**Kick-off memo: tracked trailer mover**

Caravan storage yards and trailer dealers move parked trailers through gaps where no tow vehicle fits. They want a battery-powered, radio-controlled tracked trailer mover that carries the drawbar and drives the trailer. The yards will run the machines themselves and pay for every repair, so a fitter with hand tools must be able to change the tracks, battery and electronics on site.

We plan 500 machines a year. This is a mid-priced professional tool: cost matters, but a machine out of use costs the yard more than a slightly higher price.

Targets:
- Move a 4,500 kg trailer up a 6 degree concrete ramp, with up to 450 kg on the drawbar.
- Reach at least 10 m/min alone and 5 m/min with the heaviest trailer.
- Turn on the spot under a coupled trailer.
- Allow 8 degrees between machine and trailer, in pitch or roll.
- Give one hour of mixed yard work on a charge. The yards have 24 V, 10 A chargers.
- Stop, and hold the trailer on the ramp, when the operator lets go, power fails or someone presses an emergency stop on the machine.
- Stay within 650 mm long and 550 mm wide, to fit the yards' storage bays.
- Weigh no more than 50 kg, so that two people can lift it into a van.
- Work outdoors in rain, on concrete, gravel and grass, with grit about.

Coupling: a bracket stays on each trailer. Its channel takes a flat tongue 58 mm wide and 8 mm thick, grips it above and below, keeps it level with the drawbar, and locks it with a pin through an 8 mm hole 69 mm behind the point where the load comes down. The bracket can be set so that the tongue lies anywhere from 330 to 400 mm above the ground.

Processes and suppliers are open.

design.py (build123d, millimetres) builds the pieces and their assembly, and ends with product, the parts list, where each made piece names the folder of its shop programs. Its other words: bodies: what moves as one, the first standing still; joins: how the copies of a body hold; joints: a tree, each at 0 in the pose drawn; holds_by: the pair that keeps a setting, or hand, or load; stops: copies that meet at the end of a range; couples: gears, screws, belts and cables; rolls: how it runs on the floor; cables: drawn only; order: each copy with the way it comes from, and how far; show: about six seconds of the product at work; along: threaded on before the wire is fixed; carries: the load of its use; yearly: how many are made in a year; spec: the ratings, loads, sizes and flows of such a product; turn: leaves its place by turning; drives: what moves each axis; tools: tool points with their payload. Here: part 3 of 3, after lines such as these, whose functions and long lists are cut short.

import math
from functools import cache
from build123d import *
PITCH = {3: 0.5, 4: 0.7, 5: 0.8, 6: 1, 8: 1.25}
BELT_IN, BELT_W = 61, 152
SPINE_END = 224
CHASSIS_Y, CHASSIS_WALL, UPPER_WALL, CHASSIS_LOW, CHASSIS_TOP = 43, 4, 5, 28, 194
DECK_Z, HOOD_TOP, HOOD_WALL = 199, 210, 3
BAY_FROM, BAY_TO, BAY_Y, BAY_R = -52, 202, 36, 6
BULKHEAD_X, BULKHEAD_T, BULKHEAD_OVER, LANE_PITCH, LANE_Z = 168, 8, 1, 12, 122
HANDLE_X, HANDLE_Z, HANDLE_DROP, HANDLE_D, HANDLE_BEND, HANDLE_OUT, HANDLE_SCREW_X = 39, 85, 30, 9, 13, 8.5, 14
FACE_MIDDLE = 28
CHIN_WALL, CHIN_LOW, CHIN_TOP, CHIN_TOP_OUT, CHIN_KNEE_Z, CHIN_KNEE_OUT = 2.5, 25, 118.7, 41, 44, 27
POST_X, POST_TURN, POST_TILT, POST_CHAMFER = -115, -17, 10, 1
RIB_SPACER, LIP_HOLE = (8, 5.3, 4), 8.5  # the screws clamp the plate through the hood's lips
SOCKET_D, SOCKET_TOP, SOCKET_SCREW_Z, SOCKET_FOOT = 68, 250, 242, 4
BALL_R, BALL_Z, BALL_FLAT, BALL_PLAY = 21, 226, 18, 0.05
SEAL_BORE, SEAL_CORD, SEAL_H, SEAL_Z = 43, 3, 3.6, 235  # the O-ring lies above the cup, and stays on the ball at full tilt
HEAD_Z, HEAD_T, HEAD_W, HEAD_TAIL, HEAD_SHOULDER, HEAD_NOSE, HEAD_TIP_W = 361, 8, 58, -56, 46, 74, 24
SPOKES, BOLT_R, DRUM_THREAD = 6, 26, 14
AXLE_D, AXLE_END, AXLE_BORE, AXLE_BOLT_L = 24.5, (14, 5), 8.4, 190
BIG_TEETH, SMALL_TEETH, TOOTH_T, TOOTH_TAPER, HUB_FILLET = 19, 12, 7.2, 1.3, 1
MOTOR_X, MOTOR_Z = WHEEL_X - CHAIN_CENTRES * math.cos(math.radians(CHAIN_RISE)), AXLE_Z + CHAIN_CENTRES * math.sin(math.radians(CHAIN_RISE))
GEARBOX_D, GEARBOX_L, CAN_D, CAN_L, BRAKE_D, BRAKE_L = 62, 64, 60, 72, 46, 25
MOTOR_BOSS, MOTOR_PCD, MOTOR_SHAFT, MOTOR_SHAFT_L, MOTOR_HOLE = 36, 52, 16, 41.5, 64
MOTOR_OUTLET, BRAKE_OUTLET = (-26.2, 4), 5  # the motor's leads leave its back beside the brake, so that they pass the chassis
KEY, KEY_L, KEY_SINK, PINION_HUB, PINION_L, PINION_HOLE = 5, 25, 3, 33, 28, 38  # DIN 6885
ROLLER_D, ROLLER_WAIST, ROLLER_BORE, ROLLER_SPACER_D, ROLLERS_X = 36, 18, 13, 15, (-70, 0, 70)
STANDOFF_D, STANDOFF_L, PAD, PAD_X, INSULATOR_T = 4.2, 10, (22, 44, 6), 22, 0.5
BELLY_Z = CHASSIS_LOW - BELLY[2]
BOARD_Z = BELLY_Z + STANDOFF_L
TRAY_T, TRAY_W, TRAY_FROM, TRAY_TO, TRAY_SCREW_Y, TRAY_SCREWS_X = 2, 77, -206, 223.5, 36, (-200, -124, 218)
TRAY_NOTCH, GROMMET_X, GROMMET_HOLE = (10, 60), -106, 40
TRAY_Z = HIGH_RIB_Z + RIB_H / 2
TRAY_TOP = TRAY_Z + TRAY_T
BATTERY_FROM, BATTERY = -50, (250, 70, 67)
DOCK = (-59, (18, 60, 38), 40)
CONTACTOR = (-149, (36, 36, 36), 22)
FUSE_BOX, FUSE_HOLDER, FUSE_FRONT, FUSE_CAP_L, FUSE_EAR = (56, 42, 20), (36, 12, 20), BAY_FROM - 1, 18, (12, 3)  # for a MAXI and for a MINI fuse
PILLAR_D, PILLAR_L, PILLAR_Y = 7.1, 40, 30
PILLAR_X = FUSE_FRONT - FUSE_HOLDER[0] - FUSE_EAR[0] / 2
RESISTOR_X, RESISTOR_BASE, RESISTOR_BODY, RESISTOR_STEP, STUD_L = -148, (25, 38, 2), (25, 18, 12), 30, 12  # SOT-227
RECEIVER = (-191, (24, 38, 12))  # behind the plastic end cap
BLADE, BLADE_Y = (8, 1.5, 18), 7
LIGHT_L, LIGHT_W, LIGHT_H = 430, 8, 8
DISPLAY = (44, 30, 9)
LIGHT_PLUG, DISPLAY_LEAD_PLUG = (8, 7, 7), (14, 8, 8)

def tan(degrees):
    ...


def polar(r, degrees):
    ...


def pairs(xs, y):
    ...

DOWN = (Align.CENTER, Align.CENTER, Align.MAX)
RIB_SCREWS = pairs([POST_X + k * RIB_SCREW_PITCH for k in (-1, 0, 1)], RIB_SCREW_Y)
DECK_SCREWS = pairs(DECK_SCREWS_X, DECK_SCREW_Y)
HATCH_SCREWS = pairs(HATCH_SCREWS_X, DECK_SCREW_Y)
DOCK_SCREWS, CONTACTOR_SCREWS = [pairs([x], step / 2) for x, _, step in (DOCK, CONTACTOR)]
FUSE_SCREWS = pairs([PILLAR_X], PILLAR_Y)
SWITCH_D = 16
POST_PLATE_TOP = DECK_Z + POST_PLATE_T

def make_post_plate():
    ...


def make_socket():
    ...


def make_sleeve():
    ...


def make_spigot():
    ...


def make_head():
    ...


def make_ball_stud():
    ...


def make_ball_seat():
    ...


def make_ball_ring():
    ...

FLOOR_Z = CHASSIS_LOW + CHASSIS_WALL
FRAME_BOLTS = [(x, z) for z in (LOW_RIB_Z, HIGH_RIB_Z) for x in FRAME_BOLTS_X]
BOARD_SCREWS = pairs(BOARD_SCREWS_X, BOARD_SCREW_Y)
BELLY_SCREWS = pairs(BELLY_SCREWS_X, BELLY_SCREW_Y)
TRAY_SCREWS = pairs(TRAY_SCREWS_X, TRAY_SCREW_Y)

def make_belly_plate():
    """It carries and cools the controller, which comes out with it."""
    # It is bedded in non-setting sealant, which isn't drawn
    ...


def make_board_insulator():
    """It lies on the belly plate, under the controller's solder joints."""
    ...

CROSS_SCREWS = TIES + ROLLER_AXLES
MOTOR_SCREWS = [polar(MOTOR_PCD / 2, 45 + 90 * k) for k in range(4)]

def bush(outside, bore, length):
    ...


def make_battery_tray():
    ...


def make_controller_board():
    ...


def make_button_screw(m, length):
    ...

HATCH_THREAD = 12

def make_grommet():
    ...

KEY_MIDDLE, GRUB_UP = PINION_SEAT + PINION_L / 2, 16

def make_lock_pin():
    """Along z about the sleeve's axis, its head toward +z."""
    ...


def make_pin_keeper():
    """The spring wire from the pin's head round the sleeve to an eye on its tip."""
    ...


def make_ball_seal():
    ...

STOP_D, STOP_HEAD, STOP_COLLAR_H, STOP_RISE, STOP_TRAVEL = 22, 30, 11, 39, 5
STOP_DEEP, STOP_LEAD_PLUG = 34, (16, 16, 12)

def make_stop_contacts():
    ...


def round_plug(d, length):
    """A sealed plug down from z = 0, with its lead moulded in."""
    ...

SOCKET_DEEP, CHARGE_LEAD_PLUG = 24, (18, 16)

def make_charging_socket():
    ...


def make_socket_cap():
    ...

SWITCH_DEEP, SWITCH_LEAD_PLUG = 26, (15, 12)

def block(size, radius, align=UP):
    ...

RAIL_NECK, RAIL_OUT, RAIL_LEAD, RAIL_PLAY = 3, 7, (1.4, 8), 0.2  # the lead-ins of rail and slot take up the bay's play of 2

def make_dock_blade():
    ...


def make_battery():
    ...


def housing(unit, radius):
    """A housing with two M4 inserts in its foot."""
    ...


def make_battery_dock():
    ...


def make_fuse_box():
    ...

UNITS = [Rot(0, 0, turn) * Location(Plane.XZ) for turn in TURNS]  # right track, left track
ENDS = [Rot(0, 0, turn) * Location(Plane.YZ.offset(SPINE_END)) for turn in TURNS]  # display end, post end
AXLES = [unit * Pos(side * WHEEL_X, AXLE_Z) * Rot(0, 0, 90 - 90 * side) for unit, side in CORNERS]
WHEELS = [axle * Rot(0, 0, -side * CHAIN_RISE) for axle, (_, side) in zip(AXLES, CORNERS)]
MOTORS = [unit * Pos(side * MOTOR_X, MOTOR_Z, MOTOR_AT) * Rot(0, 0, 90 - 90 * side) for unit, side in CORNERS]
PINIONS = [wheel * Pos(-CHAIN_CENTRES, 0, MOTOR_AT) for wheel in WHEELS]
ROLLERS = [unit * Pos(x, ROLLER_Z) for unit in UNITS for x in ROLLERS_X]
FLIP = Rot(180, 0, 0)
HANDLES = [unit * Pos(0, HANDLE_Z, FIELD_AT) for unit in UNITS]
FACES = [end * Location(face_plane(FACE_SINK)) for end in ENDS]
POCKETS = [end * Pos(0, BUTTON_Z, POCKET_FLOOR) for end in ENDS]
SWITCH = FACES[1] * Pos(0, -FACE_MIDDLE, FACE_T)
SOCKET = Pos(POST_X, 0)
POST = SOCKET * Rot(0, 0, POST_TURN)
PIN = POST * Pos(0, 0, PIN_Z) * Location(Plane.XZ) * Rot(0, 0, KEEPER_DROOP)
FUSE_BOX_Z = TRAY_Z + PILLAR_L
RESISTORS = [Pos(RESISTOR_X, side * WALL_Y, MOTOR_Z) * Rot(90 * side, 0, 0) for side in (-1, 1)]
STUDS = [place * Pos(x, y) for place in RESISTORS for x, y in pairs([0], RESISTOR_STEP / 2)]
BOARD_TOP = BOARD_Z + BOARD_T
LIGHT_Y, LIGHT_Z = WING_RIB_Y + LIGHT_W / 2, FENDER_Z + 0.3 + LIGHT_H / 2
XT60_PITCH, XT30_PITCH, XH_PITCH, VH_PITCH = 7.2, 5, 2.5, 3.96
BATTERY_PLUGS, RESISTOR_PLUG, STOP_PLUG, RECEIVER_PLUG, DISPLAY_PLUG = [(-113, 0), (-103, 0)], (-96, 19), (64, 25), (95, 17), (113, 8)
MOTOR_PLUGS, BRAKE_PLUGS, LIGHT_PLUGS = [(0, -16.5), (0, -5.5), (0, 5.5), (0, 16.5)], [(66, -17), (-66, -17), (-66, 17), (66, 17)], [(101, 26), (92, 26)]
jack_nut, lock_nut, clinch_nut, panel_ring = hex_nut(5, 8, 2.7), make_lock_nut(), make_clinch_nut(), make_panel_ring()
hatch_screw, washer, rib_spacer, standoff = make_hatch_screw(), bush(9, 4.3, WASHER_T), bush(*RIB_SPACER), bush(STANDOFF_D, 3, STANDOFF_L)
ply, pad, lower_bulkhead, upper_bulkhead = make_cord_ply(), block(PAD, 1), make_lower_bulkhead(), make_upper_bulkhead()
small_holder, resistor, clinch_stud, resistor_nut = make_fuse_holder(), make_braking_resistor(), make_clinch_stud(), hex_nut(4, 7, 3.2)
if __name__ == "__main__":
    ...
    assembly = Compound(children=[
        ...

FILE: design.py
        POCKETS[0] * make_stop_contacts(),  # Emergency stop contacts-1
        POCKETS[0] * Pos(0, 0, -STOP_DEEP) * block(STOP_LEAD_PLUG, 3, DOWN),  # Emergency stop plug-1
        POCKETS[1] * make_charging_socket(),  # Charging socket-1
        POCKETS[1] * Pos(0, 0, -CHIN_WALL - 6) * panel_ring,  # Charging socket nut-1
        POCKETS[1] * make_socket_cap(),  # Charging socket cap-1
        POCKETS[1] * Pos(0, 0, -SOCKET_DEEP) * round_plug(*CHARGE_LEAD_PLUG),  # Charging socket plug-1
        Pos(0, 0, BELLY_Z) * make_belly_plate(),  # Belly plate-1
        *[Pos(x, y, BELLY_Z) * FLIP * make_button_screw(4, 12) for x, y in BELLY_SCREWS],  # Belly screw, thread lock
        *[Pos(x, y, BELLY_Z) * standoff for x, y in BOARD_SCREWS],  # Board standoff
        *[Pos(x, 0, CHASSIS_LOW) * pad for x in (-PAD_X, PAD_X)],  # Thermal pad
        Pos(0, 0, CHASSIS_LOW) * make_board_insulator(),  # Board insulator-1
        Pos(0, 0, BOARD_Z) * make_controller_board(),  # Controller board-1
        *[Pos(x, y, BOARD_TOP) * make_button_screw(3, 8) for x, y in BOARD_SCREWS],  # Board screw, thread lock
        *[end * Pos(0, 0, BULKHEAD_X - SPINE_END) * lower_bulkhead for end in ENDS],  # Lower bulkhead
        *[end * Pos(0, 0, x - SPINE_END) * upper_bulkhead for end, x in zip(ENDS, (BAY_TO, BULKHEAD_X))],  # Upper bulkhead
        Pos(0, 0, TRAY_Z) * make_battery_tray(),  # Battery tray-1
        Pos(GROMMET_X, 0, TRAY_Z) * make_grommet(),  # Tray grommet-1
        *[Pos(x, y, TRAY_TOP) * make_button_screw(3, 8) for x, y in TRAY_SCREWS],  # Tray screw, thread lock
        Pos(DOCK[0], 0, TRAY_TOP) * make_battery_dock(),  # Battery dock-1
        *[Pos(x, y, TRAY_TOP + RAIL_LEAD[1]) * make_dock_blade() for x, y in pairs([BATTERY_FROM + RAIL_OUT], BLADE_Y)],  # Dock contact blade
        *[Pos(x, y, TRAY_Z) * FLIP * make_button_screw(4, 8) for x, y in DOCK_SCREWS],  # Dock screw, nylon patch
        *[Pos(x, y, TRAY_Z) * bush(PILLAR_D, 4, PILLAR_L) for x, y in FUSE_SCREWS],  # Fuse box pillar
        Pos(PILLAR_X, 0, FUSE_BOX_Z) * make_fuse_box(),  # Fuse box-1
        *[Pos(x, y, FUSE_BOX_Z) * small_holder for x, y in FUSE_SCREWS],  # Fuse holder
        *[Pos(x, y, FUSE_BOX_Z + 2 * FUSE_EAR[1]) * make_button_screw(4, 16) for x, y in FUSE_SCREWS],  # Fuse box screw, nylon patch
        *[place * resistor for place in RESISTORS],  # Braking resistor
        *[place * Pos(0, 0, -CHASSIS_WALL) * clinch_stud for place in STUDS],  # Resistor stud
        *[place * Pos(0, 0, RESISTOR_BASE[2]) * resistor_nut for place in STUDS],  # Resistor nut, thread lock
        Pos(CONTACTOR[0], 0, TRAY_TOP) * housing(CONTACTOR, 4),  # Contactor-1
        *[Pos(x, y, TRAY_Z) * FLIP * make_button_screw(4, 8) for x, y in CONTACTOR_SCREWS],  # Housing screw, nylon patch
        Pos(RECEIVER[0], 0, TRAY_TOP) * block(RECEIVER[1], 2),  # Radio receiver-1
        Pos(BATTERY_FROM, 0, TRAY_TOP) * make_battery(),  # Battery-1
        SOCKET * Pos(0, 0, DECK_Z) * make_post_plate(),  # Post plate-1
        *[Pos(x, y, POST_PLATE_TOP) * rib_spacer for x, y in RIB_SCREWS],  # Rib spacer
        *[Pos(x, y, POST_PLATE_TOP + RIB_SPACER[2]) * make_button_screw(5, 20) for x, y in RIB_SCREWS],  # Rib screw, thread lock
        SOCKET * make_socket(),  # Post socket-1
        SOCKET * make_ball_seat(),  # Ball seat-1
        SOCKET * Pos(0, 0, SEAL_Z) * make_ball_seal(),  # Ball seal-1
        SOCKET * make_ball_ring(),  # Ball ring-1
        *[SOCKET * Rot(0, 0, 90 * k) * Pos(SOCKET_D / 2, 0, SOCKET_SCREW_Z) * Rot(0, 90, 0) * make_button_screw(6, 10) for k in range(4)],  # Socket screw, thread lock
        POST * make_ball_stud(),  # Ball stud-1
        POST * make_sleeve(),  # Post sleeve-1
        POST * make_spigot(),  # Head spigot-1
        POST * Pos(0, 0, HEAD_Z) * make_head(),  # Head plate-1
        PIN * make_lock_pin(),  # Lock pin-1
        PIN * make_pin_keeper(),  # Lock pin keeper-1
    ])


def xyz(v):
    return [round(c, 3) + 0.0 for c in v]


def point(place, x=0, y=0, z=0):
    return xyz((place * Pos(x, y, z)).position)


def way(place, x=0, y=0, z=1):
    return xyz((place * Pos(x, y, z)).position - place.position)


def copies(name, count, group=0):
    """The copies of a piece in one of its groups of that many."""
    return [f"{name}-{group * count + k + 1}" for k in range(count)]


def one(name, k=0):
    return f"{name}-{k + 1}"


def put(names, side=None, travel=30):
    step = {"put": [names] if isinstance(names, str) else names}
    return step | ({"from": side, "travel": travel} if side else {})


def against(side):
    return [-c + 0.0 for c in side]


def made(name, material, finish, **more):
    return {name: {"folder": name.lower().replace(" ", "_"), "material": material, "finish": finish, **more}}


def bought(name, what, finish=None, material=None, grams=None, **more):
    return {name: {key: value for key, value in {"bought": what, "finish": finish, "material": material, "grams": grams, **more}.items() if value}}


def thread(male, d, pitch, start, end):
    return {"male": male, "d": d, "pitch": pitch, "from": xyz(start), "to": xyz(end)}


def inserts(unit):
    return [thread(False, 4, PITCH[4], (x, y, 0), (x, y, 8)) for x, y in pairs([0], unit[2] / 2)]


ABOVE, BELOW = [0, 0, 1], [0, 0, -1]
CORNER_NAMES = ("right front", "right rear", "left rear", "left front")  # front is the display end
ROLLER_NAMES = [f"{side} roller {k + 1}" for side in ("right", "left") for k in range(len(ROLLERS_X))]
GEAR_MOTOR = ("planetary gear motor 62 mm, 24 V, 317 W input, S2 10 min, 216:1, 41 rpm, 46 N m, IP65, thermal switch, taper roller output bearings for 3 kN radial, "
              "suppressed, with spring-applied brake 0.25 N m 6 W")
STOP_BUTTON = "emergency stop mushroom switch 30 mm for a 22 mm hole, latching, 1 NC, 6 A, sealed contacts, with keyed angled plug, IP67"
POWER_SWITCH = "stainless on-off push switch for a 16 mm hole, 5 A, with keyed plug, IP67 front and back"
CHARGING_SOCKET = "charging socket 22 mm, 2 pins, 30 V 15 A, with screw cap and keyed rear plug, IP67 front and back"
LIGHT_STRIP = "LED light strip in silicone 8 x 8, blue, 24 V 3 W, with keyed plug, IP67"
DISPLAY_MODULE = "LED status display module 44 x 30, 5 V 0.3 W, serial, potted, with keyed plug, IP67"
BATTERY_DOCK = "battery dock, two blade contacts 80 A, with charge terminals"
FOOT_BEARING_NAME = "sealed ball bearing 6905 2RS, 25 x 42 x 9"
WHEEL_BEARING_NAME = "sealed ball bearing 6004 2RS, 20 x 42 x 12"
ROLLER_BEARING_NAME = "sealed ball bearing 6901 2RS, 12 x 24 x 6"
CHAIN_RATIO = BIG_TEETH / SMALL_TEETH
BLACK, BRIGHT, POWDER, BLACK_FLAKE = "#161618 plastic", "stainless steel", "#18181a paint", "blackened steel"


def resistor_steps(s):
    inward = way(RESISTORS[s])
    return [put(copies("Resistor stud", 2, s), against(inward), 15), put(one("Braking resistor", s), inward, 15), put(copies("Resistor nut, thread lock", 2, s), inward, 12)]


def roller_steps(k):
    out = way(ROLLERS[k])
    inner, outer = ([one("Roller bearing inner ring", 2 * k + end), one("Roller bearing outer ring", 2 * k + end)] for end in (0, 1))
    return [{"group": ROLLER_NAMES[k], "steps": [put(one("Road roller", k)), put(inner, against(out)), put(outer, out)]},
            put(one("Roller spacer", 2 * k), out, 170), put("@" + ROLLER_NAMES[k], out, 170), put(one("Roller spacer", 2 * k + 1), out)]


def wheel_steps(k):
    out = way(WHEELS[k])
    inner, outer = ([one(f"{name} bearing {ring} ring", k) for ring in ("inner", "outer")] for name in ("Foot", "Wheel"))
    return {"group": CORNER_NAMES[k] + " wheel", "steps": [
        put(one("Wheel drum", k)), put(inner, against(out)), put(one("Flange disc", k), against(out)), put(copies("Disc screw, thread lock", SPOKES, k), against(out)),
        put(one("Wheel sprocket", k), out, 50), put(outer, out), put(one("Guide disc", k), out), put(copies("Sprocket screw, thread lock", SPOKES, k), out, 45),
        put(one("Wheel axle", k), against(out), 180), put(one("Axle spacer", k), out)]}


def motor_steps(k):
    out, radial = way(MOTORS[k]), way(PINIONS[k], 1, 0, 0)
    return {"group": CORNER_NAMES[k] + " drive", "steps": [
        put(one("Motor slide", k)), put([one(name, k) for name in ("Planetary gearbox", "Motor", "Motor brake", "Gearbox shaft")], against(out), 50), put(copies("Motor screw, thread lock", 4, k), out),
        put(one("Key", k), radial), put(one("Motor sprocket", k), out, 35), put(one("Sprocket set screw, thread lock", k), radial)]}


def tension_steps(k):
    along, jacks = way(AXLES[k], 1, 0, 0), (k, k + len(AXLES))
    return [put([one("Tension block", k), one("Tension slider", k)], along, 60), put(one("Axle bolt, thread lock", k), way(AXLES[k]), AXLE_BOLT_L + 5),
            put([one("Tension screw", n) for n in jacks], along), put([one("Tension lock nut", n) for n in jacks], along, 10)]

def track_steps(s):
    out, ends, side = way(UNITS[s]), (2 * s, 2 * s + 1), ("right", "left")[s]
    return [
        {"group": side + " frame", "steps": [
            put(one("Inner plate", s)), put(copies("Motor gasket", 2, s), out), put(copies("Cross tie", 4, s), out), put(copies("Roller axle", 3, s), out),
            put(copies("Tie screw, thread lock", len(CROSS_SCREWS), s), against(out))]},
        put(f"@{side} frame", out), put(copies("Frame screw, thread lock", len(FRAME_BOLTS), s), out, 170),
        *[step for k in range(3 * s, 3 * s + 3) for step in roller_steps(k)],
        put(one("Motor plate", s), out, 60), *[step for k in ends for step in (motor_steps(k), put(f"@{CORNER_NAMES[k]} drive", out, 210))],
        put(copies("Slide washer", 4, s), out), put(copies("Slide screw, nylon patch", 4, s), out), put(copies("Tie sleeve", 4, s), out, 40),
        *[step for k in ends for step in (wheel_steps(k), put(f"@{CORNER_NAMES[k]} wheel", out, 170))],
        *[{"put": [one("Drive chain", k)], "in_place": "opened"} for k in ends],
        # The ply is built up between raw rubber sheets, which hold it on the pitch line while they are vulcanised
        {"group": side + " belt", "steps": [put(one("Cord ply", s)), {"put": [one("Track belt", s)], "in_place": "poured"}]},
        # Track side up, with both motors slid in and both wheels retracted on their feet, the horns' way round the drums is 1167.5 and the cords are 1173 long:
        # the belt drops over the wheels with the chains closed, and the wheels are then drawn out into it. A track is changed in the same way
        {"put": [f"@{side} belt"], "in_place": "wound"},
        put(one("Outer plate", s), out), put([*copies("Outer tie screw, nylon patch", 4, s), *copies("Roller screw, nylon patch", 3, s)], out), *[step for k in ends for step in tension_steps(k)]]


def trim_steps(s):
    out, side = way(UNITS[s]), ("right", "left")[s]
    return [
        put(one("Side cover", s), out), put([*copies("Cover spacer", 4, s), *copies("Tab spacer", 2, s), *copies("Handle spacer", 2, s)], out),
        put(copies("Cover washer", 4, s), out), put(copies("Cover screw, nylon patch", 4, s), out),
        put([one("Handle plate", s), one("Handle bail", s)], out), put(copies("Handle screw, nylon patch", 2, s), out),
        {"group": side + " fender", "steps": [put(one("Fender", s)), put(copies("Fender nut", 6, s), BELOW, 10)]},
        put(f"@{side} fender", out, 140), put(copies("Wing screw, nylon patch", 6, s), ABOVE), put(copies("Tab screw, nylon patch", 2, s), out),
        put(one("Light strip", s), out), put(one("Light strip plug", s), [1, 0, 0])]


def lead(d, colour, *corners):
    """A cable along straight runs, bent at each corner."""
    points, radius = [Vector(*c) for c in corners], 3.3 * d
    ways = [(b - a).normalized() for a, b in zip(points, points[1:])]
    through = [(points[0], ways[0])]
    for corner, before, after in zip(points[1:], ways, ways[1:]):
        back = radius * tan(before.get_angle(after) / 2)
        through += [(corner - before * back, before), (corner + after * back, after)]
    return {"d": d, "finish": colour + " rubber", "through": [["frame", xyz(p), xyz(w)] for p, w in [*through, (points[-1], ways[-1])]]}


def down_to(x, y, z):
    """The last two corners of a lead that drops from height z into a socket of the controller."""
    return (x, y, z), (x, y, BOARD_TOP)


def lane(k, x):
    """A place under the tray, in line with one of the five cable ways in the bulkheads."""
    return x, k * LANE_PITCH, LANE_Z


def motor_leads(k):
    """The motor's leads rise in an arch; that of its brake and thermal switch lies in a loop."""
    back = -GEARBOX_L - CAN_L
    x, y, z = point(MOTORS[k], MOTOR_OUTLET[0], 0, back)
    end, plug_y = math.copysign(1, x), MOTOR_PLUGS[k][1]
    wires = [lead(MOTOR_WIRE, "red" if pin < 0 else "black", (x, y, up), (x, plug_y, up), (end * 52, plug_y, up), (end * 26, plug_y, up + 26), *down_to(pin * XT30_PITCH / 2, plug_y, up + 26))
             for pin in (-1, 1) for up in [z - pin * end * MOTOR_OUTLET[1]]]
    x, y, z = point(MOTORS[k], -BRAKE_D / 2, 0, back - BRAKE_OUTLET)
    return wires + [lead(BRAKE_WIRE, "grey", (x, y, z), (end * 14, y, z), (end * 14, y, 60), (end * 40, y, 60), *down_to(*BRAKE_PLUGS[k], 60))]


def light_lead(side):
    y, in_cap, inside = side * LIGHT_Y, SPINE_END + 3.2, side * 25
    return lead(LIGHT_WIRE, "white", (LIGHT_L / 2 + LIGHT_PLUG[0], y, LIGHT_Z), (in_cap, y, LIGHT_Z), (in_cap, side * 35, LIGHT_Z), (NOTCH_LANE, inside, LIGHT_Z - 12), (NOTCH_LANE, inside, LANE_Z),
                lane(side, 200), lane(side, 20), (20, side * 11, 114), (20, side * 11, PLUG_Z - side * 2), (76, side * 11, PLUG_Z - side * 2), *down_to(*LIGHT_PLUGS[side > 0], PLUG_Z - side * 2))


def battery_lead(k, pole):
    """From the contactor or the dock down through the grommet, and in a slack loop between the motors to one of the two inlets."""
    y, step = -pole * XT60_PITCH / 2, 7 * k
    x, z = (CONTACTOR_X, 148 + step) if pole > 0 else (DOCK_X, 155 - step)
    drop, turn = GROMMET_X - 8 + step, 10 - BULKHEAD_X + step
    return lead(INLET_WIRE, "red" if pole > 0 else "black", (x, y, z), (drop, y, z), (drop, y, 114 - step), (turn, y, 114 - step), (turn, y, 70 + step), *down_to(BATTERY_PLUGS[k][0], y, 70 + step))


def resistor_leads():
    """From the controller to one resistor, across to the other and back, with a loop to each."""
    (x, y), wires = RESISTOR_PLUG, []
    for side, place in zip((-1, 1), RESISTORS):
        start, (_, far, _) = point(place, RESISTOR_BODY[0] / 3, 0, RESISTOR_BODY[2]), point(place, 0, 0, RESISTOR_BODY[2] + 11)
        wires.append(lead(CHARGE_WIRE, "red" if side > 0 else "black", start, (start[0], far, MOTOR_Z), (start[0], far, 104), (RESISTOR_X - 14, far, 104), (RESISTOR_X - 14, far, PLUG_Z + side * 2),
                          (x - side * 12, far, PLUG_Z + side * 2), *down_to(x - side * XT30_PITCH / 2, y, PLUG_Z + side * 2)))
    return [*wires, lead(CHARGE_WIRE, "grey", *[point(place, -RESISTOR_BODY[0] / 8, 0, RESISTOR_BODY[2]) for place in RESISTORS])]


def behind(place, deep, run, x=0):
    """The back of a plug, and a corner so far behind it."""
    return [point(place, x, 0, -deep - more) for more in (0, run)]


def switch_loop(side, k):
    start = behind(SWITCH, SWITCH_DEEP + SWITCH_LEAD_PLUG[1], 5, side * 3)
    (_, y, _), far = start[1], k * LANE_PITCH
    return *start, (GAP_X, y, 140), (GAP_X, y, 92), (GAP_X + 15, far, 92), lane(k, GAP_X + 15)


def stop_loop(side):
    x, _, z = point(POCKETS[0], 0, -STOP_LEAD_PLUG[1] / 2, -STOP_DEEP - STOP_LEAD_PLUG[2] / 2)
    return (x, side * 3, z), (x, side * 3, LOOP_Z), (STOP_X, side * 2 * LANE_PITCH, LOOP_Z), lane(side * 2, STOP_X)


def charge_loop(side):
    start = behind(POCKETS[1], SOCKET_DEEP + CHARGE_LEAD_PLUG[1], 9, -side * 3.5)
    x, y, _ = start[1]
    return *start, (x, y, LOOP_Z), (x, side * 22, LOOP_Z), (x, side * 22, 85), (x, side * LANE_PITCH, 105), lane(side, x), lane(side, RISER_X)


BATTERY_WIRE, INLET_WIRE, MOTOR_WIRE, CHARGE_WIRE, THIN_WIRE = 5, 4.4, 3.2, 2.6, 1.6  # 6, 4, 2.5, 1.5 and 0.5 mm2
BRAKE_WIRE, TWIN_WIRE, LIGHT_WIRE = 3, 2.4, 1.2  # 4 x 0.25, 2 or 3 x 0.25, and flat 2 x 0.25 mm2
DOCK_X, CONTACTOR_X, RECEIVER_X = DOCK[0] - DOCK[1][0] / 2, CONTACTOR[0] + CONTACTOR[1][0] / 2, RECEIVER[0] - RECEIVER[1][0] / 2
FUSE_X, HOLDER_X = FUSE_FRONT - FUSE_BOX[0], FUSE_FRONT - FUSE_HOLDER[0]
FUSE_LOW, FUSE_MIDDLE, FUSE_HIGH, PLUG_Z, LOOP_Z = FUSE_BOX_Z + 12, FUSE_BOX_Z + 15, FUSE_BOX_Z + 18, BOARD_TOP + 20, FLOOR_Z + 6
GAP_X, NOTCH_LANE, STOP_X, RISER_X = TRAY_FROM - 6, TRAY_TO - 4, 182.5, GROMMET_X - 4
DISPLAY_BACK = behind(FACES[0] * Pos(0, -FACE_MIDDLE), DISPLAY[2] + DISPLAY_LEAD_PLUG[2], 11)

# 24 V power rail: battery (29.4 V full, 60 A) - dock - 60 A fuse - contactor, in 6 mm2; from there two XT60 of 30 A each on the controller, in 4 mm2.
#   It carries 45 A up the rated slope at 7 m/min, 53 A at the motors' full rating, and 68 A for 2 s at the current limit.
#   Eight polymer capacitors bear 24 A of ripple at 20 kHz; the two bridges switch half a period apart, and give 13 A rated and 17 A at the limit.
# 24 V stop rail, 1.6 A: 3 A fuse - power switch - emergency stop (NC) - controller, in 0.5 mm2. It feeds the converters, the lights and the run rail.
#   Its plug is the only JST VH on the controller, so that it fits none of the XH sockets of the 5 V leads. No motor current passes either switch.
# 24 V run rail, 1.1 A: stop rail - the four motors' thermal switches (NC) in series - the brakes and the contactor's coil.
#   So either switch, or one hot motor, cuts all four drives and drops all four brakes, even while the motors feed back.
# 12 V and 5 V rails, 1 A each: converters on the controller; 12 V for the gate drivers and the chopper, 5 V for the processor, and by 3-core leads the radio receiver and the display.
# Motors, 13.2 A rated, 14.9 A up the slope and 17 A peak each: one MOSFET full bridge (60 V, 100 A) for the two of a track; XT30 plugs (15 A, 30 A brief), 2.5 mm2.
#   Each motor has a shunt of its own, and the bridge is cut back when either passes 17 A, driving or braking. All starts and stops are ramped.
#   A force that would tip the machine over its short end, whichever way it runs, is held to 0.3 kN and 0.3 more for each 100 kg of nose load that is set on the remote:
#   0.6 kN from 100 kg, where it starts and where 0.73 tips it, to 1.65 kN at 450 kg, where 2 does. The force that holds a trailer back from below is the other way, and has the full 17 A.
# Braking resistors, 2.4 ohm in series: a MOSFET chopper with its own comparator, on at 31.4 V and off at 30.8; XT30 plug, 13 A, 1.5 mm2.
#   Down the rated slope at 7 m/min the motors feed back 315 W; when a full pack refuses it, the resistors take up to 410.
# Brakes, 0.25 A each: one MOSFET for the front pair, one for the rear; 4-core leads, shared with the thermal switches. Light strips, 0.13 A each: one MOSFET; twin leads.
# Sensors: the four shunts, bus voltage, a thermistor, and a tilt sensor that backs the tracks off when the machine starts to rear; all on the controller. No encoders, no fan.
# Charging, 10 A: socket - 15 A fuse - the dock's charge terminals - the pack's protection board, in 1.5 mm2.
# The tray is wired before the hood goes on; with the battery out, all three fuses pull into its bay. The loops let the controller down by 80 mm, and the caps out by 70 or more, to reach their plugs.
CABLES = [
    lead(BATTERY_WIRE, "red", (DOCK_X, -11, 148), (FUSE_X - 18, -11, 148), (FUSE_X - 18, -11, FUSE_MIDDLE), (FUSE_X, -11, FUSE_MIDDLE)),
    lead(BATTERY_WIRE, "red", (FUSE_X, 11, FUSE_MIDDLE), (CONTACTOR[0], 11, FUSE_MIDDLE), (CONTACTOR[0], 11, TRAY_TOP + CONTACTOR[1][2])),
    *[battery_lead(k, pole) for k in range(2) for pole in (1, -1)],
    lead(THIN_WIRE, "red", (DOCK_X, -22, 150), (RISER_X, -22, 150), (RISER_X, -PILLAR_Y, FUSE_LOW), (HOLDER_X, -PILLAR_Y, FUSE_LOW)),
    lead(THIN_WIRE, "red", (HOLDER_X, -PILLAR_Y, FUSE_HIGH), (GROMMET_X - 13, -PILLAR_Y, FUSE_HIGH), (GROMMET_X - 13, -PILLAR_Y, 138), (GROMMET_X - 13, 0, 138), lane(0, GROMMET_X - 13), *switch_loop(-1, 0)[::-1]),
    lead(THIN_WIRE, "orange", *switch_loop(1, -2), *stop_loop(-1)[::-1]),
    lead(THIN_WIRE, "orange", *stop_loop(1), lane(2, 150), (130, 29, LANE_Z), (8, 29, LANE_Z), (8, STOP_PLUG[1], 70), *down_to(STOP_PLUG[0] + VH_PITCH, STOP_PLUG[1], 70)),
    lead(TWIN_WIRE, "grey", (CONTACTOR_X, 16, 160), (GROMMET_X + 6, 16, 160), (GROMMET_X + 6, 11, 140), (GROMMET_X + 6, 11, 116), (-80, 21, 116), (4, 21, 116), (4, 22, 66),
         *down_to(STOP_PLUG[0] - VH_PITCH / 2, STOP_PLUG[1], 66)),
    lead(CHARGE_WIRE, "red", *charge_loop(1), (RISER_X, LANE_PITCH, 140), (RISER_X - 4, PILLAR_Y, 155), (RISER_X - 4, PILLAR_Y, FUSE_HIGH), (HOLDER_X, PILLAR_Y, FUSE_HIGH)),
    lead(CHARGE_WIRE, "red", (HOLDER_X, PILLAR_Y, FUSE_LOW), (RISER_X + 3, PILLAR_Y, FUSE_LOW), (RISER_X + 3, 22, 150), (DOCK_X, 22, 150)),
    lead(CHARGE_WIRE, "black", *charge_loop(-1), (RISER_X, -10, 141), (DOCK_X, -10, 141)),
    lead(TWIN_WIRE, "black", (RECEIVER_X, 14, TRAY_TOP + 9), (GAP_X, 14, TRAY_TOP + 9), lane(2, GAP_X), lane(2, 126), (126, RECEIVER_PLUG[1], PLUG_Z), *down_to(*RECEIVER_PLUG, PLUG_Z)),
    lead(TWIN_WIRE, "black", *DISPLAY_BACK, (DISPLAY_BACK[1][0], 0, 98), (200, 0, 98), lane(0, 200), lane(0, 45), (45, 0, 62), *down_to(*DISPLAY_PLUG, 62)),
    *[light_lead(side) for side in (-1, 1)],
    *[wire for k in range(4) for wire in motor_leads(k)],
    *resistor_leads(),
]


product = {
    "name": "Tracked trailer mover robot",
    "yearly": 500,
    "pieces": {
        **made("Chassis", "aluminium 6063-T6", "black anodised aluminium"),
        **made("Hood", "aluminium 6063-T6", "aluminium"),
        **made("Battery hatch", "aluminium 5052-H32", "#45484c paint"),
        **made("Deck plate", "aluminium 5052-H32", "#45484c paint"),
        **made("Inner plate", "aluminium 6061-T6", "black anodised aluminium"),
        **made("Outer plate", "aluminium 6061-T6", "black anodised aluminium"),
        **made("Motor plate", "aluminium 6061-T6", "aluminium"),
        **made("Motor slide", "aluminium 6061-T6", "aluminium"),
        **made("Cross tie", "aluminium 6061-T6", "aluminium"),
        **made("Tie sleeve", "aluminium 6061-T6", "aluminium"),
        **made("Road roller", "aluminium 6061-T6", "aluminium"),
        **made("Roller axle", "steel C45", "zinc steel"),
        **made("Roller spacer", "aluminium 6061-T6", "aluminium"),
        **made("Wheel drum", "aluminium 6063-T6", "aluminium"),
        **made("Wheel sprocket", "steel C45", "zinc steel"),
        **made("Flange disc", "aluminium 6061-T6", "aluminium"),
        **made("Guide disc", "aluminium 6061-T6", "aluminium"),
        **made("Wheel axle", "aluminium 7075-T6", "aluminium"),
        **made("Axle spacer", "steel C45", "zinc steel"),
        **made("Tension slider", "alloy steel 42CrMo4", "zinc steel"),
        **made("Tension block", "aluminium 6061-T6", "aluminium"),
        **made("Motor gasket", "foam", "black foam"),
        **made("Track belt", "rubber NR", "black rubber"),
        **made("Side cover", "ASA", BLACK),
        **made("Fender", "aluminium 5052-H32", "#93a7bf paint"),
        **made("End cap", "ASA", BLACK),
        **made("Lower cap", "ASA", BLACK),
        **made("Display window", "acrylic", "#1c2022 plastic"),
        **made("Switch plate", "stainless steel 304", BRIGHT),
        **made("Controller board", "FR4", "green plastic"),
        **made("Battery tray", "aluminium 5052-H32", "aluminium"),
        **made("Post plate", "structural steel S355", POWDER),
        **made("Post socket", "structural steel S355", POWDER),
        **made("Ball seat", "phosphor bronze", "bronze"),
        **made("Ball ring", "steel C45", BLACK_FLAKE),
        **made("Ball stud", "alloy steel 42CrMo4", BLACK_FLAKE),
        **made("Post sleeve", "structural steel S355", POWDER),
        **made("Head spigot", "structural steel S355", POWDER),
        **made("Head plate", "wear steel 450 HB", POWDER),
        **made("Belly plate", "aluminium 6061-T6", "black anodised aluminium"),
        **made("Board insulator", "PET", "white plastic"),
        **made("Hatch gasket", "foam", "black foam"),
        **made("Lower bulkhead", "foam", "black foam"),
        **made("Upper bulkhead", "foam", "black foam"),
        **bought("Cord ply", "rubberised steel cord ply, endless, 144 wide, 400 N/mm", "black rubber", "rubber NR", 265),
        **bought("Planetary gearbox", GEAR_MOTOR, "steel", "steel", 1150, threads=[thread(False, 5, PITCH[5], (x, y, 0), (x, y, -12)) for x, y in MOTOR_SCREWS]),
        **bought("Motor", GEAR_MOTOR, "zinc steel", "steel", 1000),
        **bought("Motor brake", GEAR_MOTOR, "blackened steel", "steel", 230),
        **bought("Gearbox shaft", GEAR_MOTOR, "steel", "steel C45", 115),
        **bought("Key", "shaft key 5 x 5 x 25, DIN 6885 form A", "steel", "steel C45", 4.7),
        **bought("Motor sprocket", "sprocket 08B-1, 12 teeth, bore 16, keyway 5", "steel", "steel C45", 190, threads=[thread(False, 5, PITCH[5], (PINION_HUB / 2, 0, GRUB_UP), (MOTOR_SHAFT / 2 + 2.3, 0, GRUB_UP))]),
        **bought("Drive chain", "roller chain 08B-1, simplex, 32 pitches, with connecting link", "grey steel", "steel", 285),
        **bought("Foot bearing inner ring", FOOT_BEARING_NAME, "steel", "bearing steel 100Cr6", 15),  # all bearings are sealed, 2RS
        **bought("Foot bearing outer ring", FOOT_BEARING_NAME, "steel", "bearing steel 100Cr6", 27),
        **bought("Wheel bearing inner ring", WHEEL_BEARING_NAME, "steel", "bearing steel 100Cr6", 25),
        **bought("Wheel bearing outer ring", WHEEL_BEARING_NAME, "steel", "bearing steel 100Cr6", 44),
        **bought("Roller bearing inner ring", ROLLER_BEARING_NAME, "steel", "bearing steel 100Cr6", 4),
        **bought("Roller bearing outer ring", ROLLER_BEARING_NAME, "steel", "bearing steel 100Cr6", 13),
        **bought("Handle plate", "folding chest handle 80 mm, 50 kg", "dark grey steel", "stainless steel 304", 45),
        **bought("Handle bail", "folding chest handle 80 mm, 50 kg", BRIGHT, "stainless steel 304", 70),
        **bought("Lock pin", "wire lock pin 10 x 63, square keeper", "zinc steel", "steel", 46),
        **bought("Lock pin keeper", "wire lock pin 10 x 63, square keeper", "zinc steel", "spring steel", 7, flexible=True),
        **bought("Ball seal", f"ORING {SEAL_BORE - 2 * SEAL_CORD}x{SEAL_CORD}"),  # NBR 90; it keeps rain and grit out of the cup and the grease in, and its grip keeps the post upright
        **bought("Tray grommet", "rubber grommet for a 40 mm hole, 40 x 32, 2 mm panel", "black rubber", "rubber", 7, flexible=True),
        **bought("Light strip", LIGHT_STRIP, "#3fd8ff plastic", "silicone", 35),
        **bought("Light strip plug", LIGHT_STRIP, BLACK, "TPU", 0.6),
        **bought("Display", DISPLAY_MODULE, "#2c3a36 plastic", "ABS", 14),
        **bought("Display plug", DISPLAY_MODULE, BLACK, "TPU", 1.2),
        **bought("Power switch", POWER_SWITCH, BRIGHT, "stainless steel 304", 14, threads=[thread(True, SWITCH_D, 1, (0, 0, 0), (0, 0, -15))]),
        **bought("Power button", POWER_SWITCH, BRIGHT, "stainless steel 304", 2.3),
        **bought("Power switch nut", POWER_SWITCH, "nickel", "nickel brass", 2.4, threads=[thread(False, SWITCH_D, 1, (0, 0, 0), (0, 0, 3))]),
        **bought("Power switch plug", POWER_SWITCH, BLACK, "TPU", 3),
        **bought("Emergency stop body", STOP_BUTTON, BLACK, "PA6", 14, threads=[thread(True, STOP_D, 1.5, (0, 0, -13), (0, 0, -0.5))]),
        **bought("Emergency stop head", STOP_BUTTON, "#c8102e plastic", "PA6", 9),
        **bought("Emergency stop nut", STOP_BUTTON, "grey plastic", "PA6", 4, threads=[thread(False, STOP_D, 1.5, (0, 0, 0), (0, 0, 6))]),
        **bought("Emergency stop contacts", STOP_BUTTON, "grey plastic", "PA6", 24),
        **bought("Emergency stop plug", STOP_BUTTON, BLACK, "TPU", 4),
        **bought("Charging socket", CHARGING_SOCKET, BLACK, "PA6", 18, threads=[thread(True, STOP_D, 1.5, (0, 0, -13), (0, 0, -0.5)), thread(True, STOP_D, 1.5, (0, 0, 4.5), (0, 0, 14))]),
        **bought("Charging socket nut", CHARGING_SOCKET, BLACK, "PA6", 4, threads=[thread(False, STOP_D, 1.5, (0, 0, 0), (0, 0, 6))]),
        **bought("Charging socket cap", CHARGING_SOCKET, "#2a55a8 plastic", "PA6", 8, threads=[thread(False, STOP_D, 1.5, (0, 0, 5), (0, 0, 14))]),
        **bought("Charging socket plug", CHARGING_SOCKET, BLACK, "TPU", 6),
        **bought("Thermal pad", "self-adhesive thermal pad 22 x 44 x 6, 3 W/mK", "grey rubber", "silicone", 14),
        **bought("Battery", "lithium battery pack 24 V 16 Ah, 384 Wh, 60 A, slide-on, with pull strap, protection board and thermistor", "#23262b plastic", "ABS", 2400),
        **bought("Battery dock", BATTERY_DOCK, "dark grey plastic", "PA6", 54, threads=inserts(DOCK)),
        **bought("Dock contact blade", BATTERY_DOCK, "brass", "copper", 1.9),
        **bought("Fuse box", "in-line fuse box 32 V with cap and MAXI blade fuse 60 A", "#a02020 plastic", "PA6", 55),
        **bought("Fuse holder", "in-line fuse holder 32 V 20 A with cap, for a MINI blade fuse", "#a02020 plastic", "PA6", 11),  # 3 A on the right, 15 A on the left
        **bought("Braking resistor", "thick-film power resistor 1.2 ohm 200 W, SOT-227, with leads and thermal foil", BLACK, "PPS-GF40", 30),
        **bought("Contactor", "contactor 80 A, coil 24 V 2 W with diode", BLACK, "PA6", 95, threads=inserts(CONTACTOR)),
        **bought("Radio receiver", "radio receiver module 2.4 GHz, 5 V 0.2 W, fail-safe, potted, with wire aerial", "dark grey plastic", "ABS", 12),
        **bought("Fender nut", "CLINCH M4"),
        **bought("Tension lock nut", "ISO4035 M5"),
        **bought("Tension screw", "ISO4026 M5x20"),
        **bought("Sprocket set screw, thread lock", "ISO4026 M5x6"),
        **bought("Axle bolt, thread lock", f"ISO4017 M8x{AXLE_BOLT_L} 10.9"),  # 30 N m
        **bought("Slide screw, nylon patch", "ISO4762 M6x20"),
        **bought("Slide washer", "ISO7089 M6"),
        **bought("Deck screw, thread lock", "ISO10642 M5x12"),
        **bought("Motor screw, thread lock", "ISO10642 M5x16"),
        **bought("Frame screw, thread lock", "ISO10642 M6x16"),
        **bought("Tie screw, thread lock", "ISO10642 M6x20"),
        **bought("Outer tie screw, nylon patch", "ISO10642 M6x20"),
        **bought("Roller screw, nylon patch", "ISO7380 M6x16"),
        **bought("Disc screw, thread lock", "ISO10642 M6x16"),
        **bought("Sprocket screw, thread lock", "ISO10642 M6x40"),
        **bought("Handle screw, nylon patch", "ISO7380 M6x10", BRIGHT),
        **bought("Socket screw, thread lock", "ISO7380 M6x10", BRIGHT),
        **bought("Rib screw, thread lock", "ISO7380 M5x20", BRIGHT),
        **bought("Tab screw, nylon patch", "ISO7380 M5x10", BRIGHT),
        **bought("Cap screw, nylon patch", "ISO7380 M5x16", BRIGHT),
        **bought("Cover screw, nylon patch", "ISO7380 M4x8", BRIGHT),
        **bought("Dock screw, nylon patch", "ISO7380 M4x8"),
        **bought("Housing screw, nylon patch", "ISO7380 M4x8"),
        **bought("Fuse box screw, nylon patch", "ISO7380 M4x16"),
        **bought("Resistor stud", f"STUD M4x{STUD_L}"),
        **bought("Resistor nut, thread lock", "ISO4032 M4"),
        **bought("Fuse box pillar", f"STANDOFF M4x{PILLAR_L}"),
        **bought("Belly screw, thread lock", "ISO7380 M4x12", BRIGHT),
        **bought("Hatch screw, nylon patch", "cross-recess shoulder screw 6 x 4, M4 x 12", "black stainless steel", "stainless steel 304", 3.2, threads=[thread(True, 4, PITCH[4], (0, 0, 0), (0, 0, -HATCH_THREAD))]),
        **bought("Wing screw, nylon patch", "ISO7380 M4x16", BRIGHT),
        **bought("Board screw, thread lock", "ISO7380 M3x8"),
        **bought("Tray screw, thread lock", "ISO7380 M3x8"),
        **bought("Switch plate screw", "ISO7380 M3x10", BRIGHT),
        **bought("Switch plate nut", "ISO10511 M3"),
        **bought("Board standoff", f"STANDOFF M3x{STANDOFF_L}"),
        **bought("Cover washer", "ISO7089 M4", BRIGHT),
        **bought("Cover spacer", "round spacer M4 x 2, bore 4.3, outside 6", "aluminium", "aluminium", 0.1),
        **bought("Tab spacer", "round spacer M5 x 2, bore 5.3, outside 10", "aluminium", "aluminium", 0.3),
        **bought("Handle spacer", "round spacer M6 x 2, bore 6.4, outside 12", "aluminium", "aluminium", 0.4),
        **bought("Rib spacer", "round spacer M5 x 4, bore 5.3, outside 8", BRIGHT, "stainless steel 304", 0.9),
    },
    "bodies": {
        "frame": ["Chassis-1"],
        **{f"{name} wheel": [one("Wheel drum", k), one("Wheel sprocket", k), one("Flange disc", k), one("Guide disc", k), one("Foot bearing outer ring", k), one("Wheel bearing outer ring", k),
                             *copies("Disc screw, thread lock", SPOKES, k), *copies("Sprocket screw, thread lock", SPOKES, k)] for k, name in enumerate(CORNER_NAMES)},
        **{f"{name} motor": [one(piece, k) for piece in ("Gearbox shaft", "Key", "Motor sprocket", "Sprocket set screw, thread lock")] for k, name in enumerate(CORNER_NAMES)},
        **{name: [one("Road roller", k), *copies("Roller bearing outer ring", 2, k)] for k, name in enumerate(ROLLER_NAMES)},
        "post": ["Ball stud-1", "Post sleeve-1", "Head spigot-1", "Head plate-1", "Lock pin-1", "Lock pin keeper-1"],
        "right handle": ["Handle bail-1"],
        "left handle": ["Handle bail-2"],
        "stop button": ["Emergency stop head-1"],
        "power button": ["Power button-1"],
    },
    "joins": [
        *[[one(ring, k), one(seat, k), "press"] for k in range(4) for ring, seat in (("Foot bearing outer ring", "Wheel drum"), ("Wheel bearing outer ring", "Wheel sprocket"))],
        *[[one("Roller bearing outer ring", k), one("Road roller", k // 2), "press"] for k in range(12)],
        *[[one("Fender nut", k), one("Fender", k // 6), "press"] for k in range(12)],
        *[[one("Motor gasket", k), one("Inner plate", k // 2), "glue"] for k in range(4)],
        *[[one("Light strip", k), "Hood-1", "glue"] for k in range(2)],
        *[[one("Track belt", k), one("Cord ply", k), "overmould"] for k in range(2)],
        *[[one("Board standoff", k), "Belly plate-1", "press"] for k in range(len(BOARD_SCREWS))],  # self-clinching, as are the fender's nuts
        *[[one("Fuse box pillar", k), "Battery tray-1", "press"] for k in range(2)],
        *[[one("Resistor stud", k), "Chassis-1", "press"] for k in range(len(STUDS))],
        *[[name, "Belly plate-1", "glue"] for name in (*copies("Thermal pad", 2), "Board insulator-1")],
        # Foam pieces and the ball's seal are drawn as cut, before they are squeezed
        *[[one(f"{level} bulkhead", k), "Chassis-1", "glue"] for level in ("Lower", "Upper") for k in range(2)],
        ["Hatch gasket-1", "Battery hatch-1", "glue"],
        ["Deck plate-1", "Hood-1", "glue"],
        ["Display window-1", "End cap-1", "glue"],
        ["Display-1", "Display window-1", "glue"],
        ["Radio receiver-1", "Battery tray-1", "glue"],
        ["Battery-1", "Battery tray-1", "rests"],  # the dock's T rail and blades hold it, and the hatch keeps it down
        ["Ball stud-1", "Post sleeve-1", "press"],  # it holds some 500 N m, against 28 of the ball's friction
        ["Head spigot-1", "Post sleeve-1", "rests"],  # it stands on the sleeve's floor, and the lock pin keeps it there
        ["Post socket-1", "Post plate-1", "weld"],  # MAG fillet all round
        ["Head plate-1", "Head spigot-1", "weld"],  # MAG fillet underneath, and a plug weld on top that is ground flush
    ],
    "joints": [
        *[{"name": f"{name} wheel", "type": "hinge", "on": "frame", "moves": f"{name} wheel", "at": point(WHEELS[k], z=BELT_IN + BELT_W / 2), "axis": [0, 1, 0]} for k, name in enumerate(CORNER_NAMES)],
        *[{"name": f"{name} motor", "type": "hinge", "on": "frame", "moves": f"{name} motor", "at": point(PINIONS[k]), "axis": [0, 1, 0]} for k, name in enumerate(CORNER_NAMES)],
        *[{"name": name, "type": "hinge", "on": "frame", "moves": name, "at": point(ROLLERS[k], z=BELT_IN + BELT_W / 2), "axis": [0, 1, 0]} for k, name in enumerate(ROLLER_NAMES)],
        # The neck stops on the ring's cone, 10 degrees from upright in any direction, so tilt and lean don't add up
        {"name": "post", "type": "ball", "on": "frame", "moves": "post", "at": [POST_X, 0, BALL_Z], "axis": ABOVE,
         "range": {"tilt": [-POST_TILT, POST_TILT], "lean": [-POST_TILT, POST_TILT], "turn": [-180, 180]}, "holds_by": ["Ball seal-1", "Ball stud-1"]},
        *[{"name": f"{side} handle", "type": "hinge", "on": "frame", "moves": f"{side} handle", "at": point(HANDLES[k], z=HANDLE_OUT), "axis": way(HANDLES[k], -1, 0, 0), "range": [0, 90], "holds_by": "hand"} for k, side in enumerate(("right", "left"))],
        {"name": "stop button", "type": "slide", "on": "frame", "moves": "stop button", "at": point(POCKETS[0], z=STOP_RISE), "axis": [-1, 0, 0], "range": [0, STOP_TRAVEL]},
        {"name": "power button", "type": "slide", "on": "frame", "moves": "power button", "at": point(SWITCH, z=2), "axis": way(SWITCH, z=-1), "range": [0, 2.5]},
    ],
    "stops": [{"joint": f"{side} handle", "at": at, "between": [one("Handle bail", k), one("Handle plate", k)]} for k, side in enumerate(("right", "left")) for at in (0, 90)],
    "couples": [
        *[{"follows": f"{name} motor", "drive": f"{name} wheel", "ratio": CHAIN_RATIO, "between": [one("Motor sprocket", k), one("Wheel sprocket", k)], "belt": one("Drive chain", k)} for k, name in enumerate(CORNER_NAMES)],
        *[{"follows": f"{CORNER_NAMES[rear]} wheel", "drive": f"{CORNER_NAMES[front]} wheel", "between": [one("Wheel drum", rear), one("Wheel drum", front)], "belt": one("Track belt", s)} for s, (front, rear) in enumerate(((0, 1), (3, 2)))],
        # The road rollers run on the belt's smooth edges
        *[{"follows": name, "drive": f"{CORNER_NAMES[3 * (k // 3)]} wheel", "between": [one("Road roller", k), one("Wheel drum", 3 * (k // 3))], "belt": one("Track belt", k // 3)} for k, name in enumerate(ROLLER_NAMES)],
    ],
    # The controller's current limit gives the peak; running free on a full pack it makes 13.2 m/min. Each brake holds 85 N m.
    "drives": [{"joint": f"{name} wheel", "by": [one("Planetary gearbox", k), one("Gearbox shaft", k)], "rated": 69, "peak": 91, "speed": 214, "brake": True} for k, name in enumerate(CORNER_NAMES)],
    # The drums stand on the floor through their belts, and it steers by running the tracks at different speeds
    "rolls": {"along": [1, 0, 0], "wheels": [[f"{name} wheel", one("Wheel drum", k)] for k, name in enumerate(CORNER_NAMES)]},
    "tools": [{"on": "Head plate-1", "at": [POST_X, 0, HEAD_Z + HEAD_T], "payload_kg": 450}],
    # The drawbar's bracket holds the head flat and the post upright, so the push turns the machine about the ball: it bears 6.5 kN with the long end trailing.
    # On a slope it works below the trailer with the long end trailing. Loaded it runs at 7 m/min: an emergency stop of 4,500 kg then frees 31 J, and turning it over takes 55 with 100 kg on the head.
    "carries": [{"on": ["Head plate-1"], "newtons": 4415}],
    "cables": CABLES,
    "order": [
        put("Chassis-1"), *resistor_steps(0), *resistor_steps(1), *track_steps(0), *track_steps(1),
        put("Lower bulkhead-1", [1, 0, 0], 60), put("Lower bulkhead-2", [-1, 0, 0], 60),
        {"group": "tray", "steps": [
            put("Battery tray-1"), put(copies("Fuse box pillar", 2), BELOW, 45), put("Tray grommet-1", ABOVE, 10), put(["Battery dock-1", *copies("Dock contact blade", 2)], ABOVE), put("Contactor-1", ABOVE),
            put([*copies("Dock screw, nylon patch", 2), *copies("Housing screw, nylon patch", 2)], BELOW), put("Fuse box-1", ABOVE), put(copies("Fuse holder", 2), ABOVE),
            put(copies("Fuse box screw, nylon patch", 2), ABOVE, 35)]},
        put("@tray", ABOVE, 80), put(copies("Tray screw, thread lock", len(TRAY_SCREWS)), ABOVE, 80), put(copies("Upper bulkhead", 2), ABOVE, 70), put("Radio receiver-1", ABOVE, 70),
        put("Hood-1", ABOVE, 50), put(copies("Deck screw, thread lock", len(DECK_SCREWS)), ABOVE),
        {"group": "controller", "steps": [
            put("Belly plate-1"), put(copies("Board standoff", len(BOARD_SCREWS)), BELOW, 15), put("Board insulator-1", ABOVE), put(copies("Thermal pad", 2), ABOVE), put("Controller board-1", ABOVE),
            put(copies("Board screw, thread lock", len(BOARD_SCREWS)), ABOVE)]},
        put("@controller", BELOW, 55), put(copies("Belly screw, thread lock", len(BELLY_SCREWS)), BELOW),
        {"group": "post foot", "steps": [put("Post plate-1"), put("Post socket-1", ABOVE)]},
        put("@post foot", [-1, 0, 0], 170), put(copies("Rib spacer", len(RIB_SCREWS)), ABOVE), put(copies("Rib screw, thread lock", len(RIB_SCREWS)), ABOVE), put("Deck plate-1", ABOVE),
        *trim_steps(0), *trim_steps(1),
        {"group": "stop cap", "steps": [put("Lower cap-1"), put(["Emergency stop body-1", "Emergency stop head-1"], [1, 0, 0], 50), put("Emergency stop nut-1", [-1, 0, 0]), put("Emergency stop contacts-1", [-1, 0, 0]),
                                        put("Emergency stop plug-1", [-1, 0, 0])]},
        {"group": "charging cap", "steps": [put("Lower cap-2"), put("Charging socket-1", [-1, 0, 0], 60), put("Charging socket nut-1", [1, 0, 0]), put("Charging socket cap-1", [-1, 0, 0], 40),
                                            put("Charging socket plug-1", [1, 0, 0])]},
        {"group": "display", "steps": [put("Display window-1"), put("Display-1", way(FACES[0], z=-1))]},
        {"group": "display cap", "steps": [put("End cap-1"), put("@display", way(FACES[0])), put("Display plug-1", way(FACES[0], z=-1))]},
        {"group": "switch", "steps": [put("Switch plate-1"), put(["Power switch-1", "Power button-1"], way(SWITCH), 45), put("Power switch nut-1", way(SWITCH, z=-1), 40)]},
        {"group": "switch cap", "steps": [put("End cap-2"), put("@switch", way(SWITCH), 45), put(copies("Switch plate screw", 4), way(SWITCH)), put(copies("Switch plate nut", 4), way(SWITCH, z=-1), 8),
                                          put("Power switch plug-1", way(SWITCH, z=-1))]},
        put("@stop cap", [1, 0, 0], 90), put("@charging cap", [-1, 0, 0], 70), put("@display cap", [1, 0, 0], 50), put("@switch cap", [-1, 0, 0], 50),
        *[put(copies("Cap screw, nylon patch", 2, k), [1 - 2 * (k % 2), 0, 0], 45) for k in range(4)],
        {"group": "ball ring", "steps": [put("Ball ring-1"), put("Ball seal-1", BELOW, 20)]},
        {"group": "post", "steps": [put("Ball stud-1"), put("@ball ring", ABOVE, 85), put("Post sleeve-1", ABOVE, 50)]},
        put("Ball seat-1", ABOVE, 50), put("@post", ABOVE, 50), *[put(one("Socket screw, thread lock", k), xyz((*polar(1, 90 * k), 0)), 15) for k in range(4)],
        {"group": "head", "steps": [put("Head spigot-1"), put("Head plate-1", ABOVE)]},
        put("@head", ABOVE, 60), put(["Lock pin-1", "Lock pin keeper-1"], way(PIN), 75),
        {"group": "hatch", "steps": [put("Battery hatch-1"), put("Hatch gasket-1", BELOW)]},
        put("Battery-1", ABOVE, 90), put("@hatch", ABOVE), put(copies("Hatch screw, nylon patch", len(HATCH_SCREWS)), ABOVE),
    ],
    "show": [
        {"light": True, "seconds": 0.5},
        {"move": {"roll": 400, "post.tilt": 8}, "seconds": 2},
        {"move": {"post.turn": 180, "post.tilt": 0, "post.lean": -8}, "seconds": 1.5},
        {"move": {"roll": 0, "post.turn": 0, "post.lean": 0}, "seconds": 2},
    ],
    # The watts are the mean draw over the hour of a charge, 16 A. At their full rating the four motors take 1,268 W, which the pack gives for 18 minutes.
    "spec": {"size": [540, 470, None], "grams": 42000, "volts": 24, "watts": 384, "run_hours": 1, "use": "vehicle, outdoor",
             "loads": [{"on": "Head plate-1", "newtons": 5300, "way": [1, 0, 0], "at": [POST_X, 0, HEAD_Z + HEAD_T]}]},  # the push of 4,500 kg up 6 degrees
}
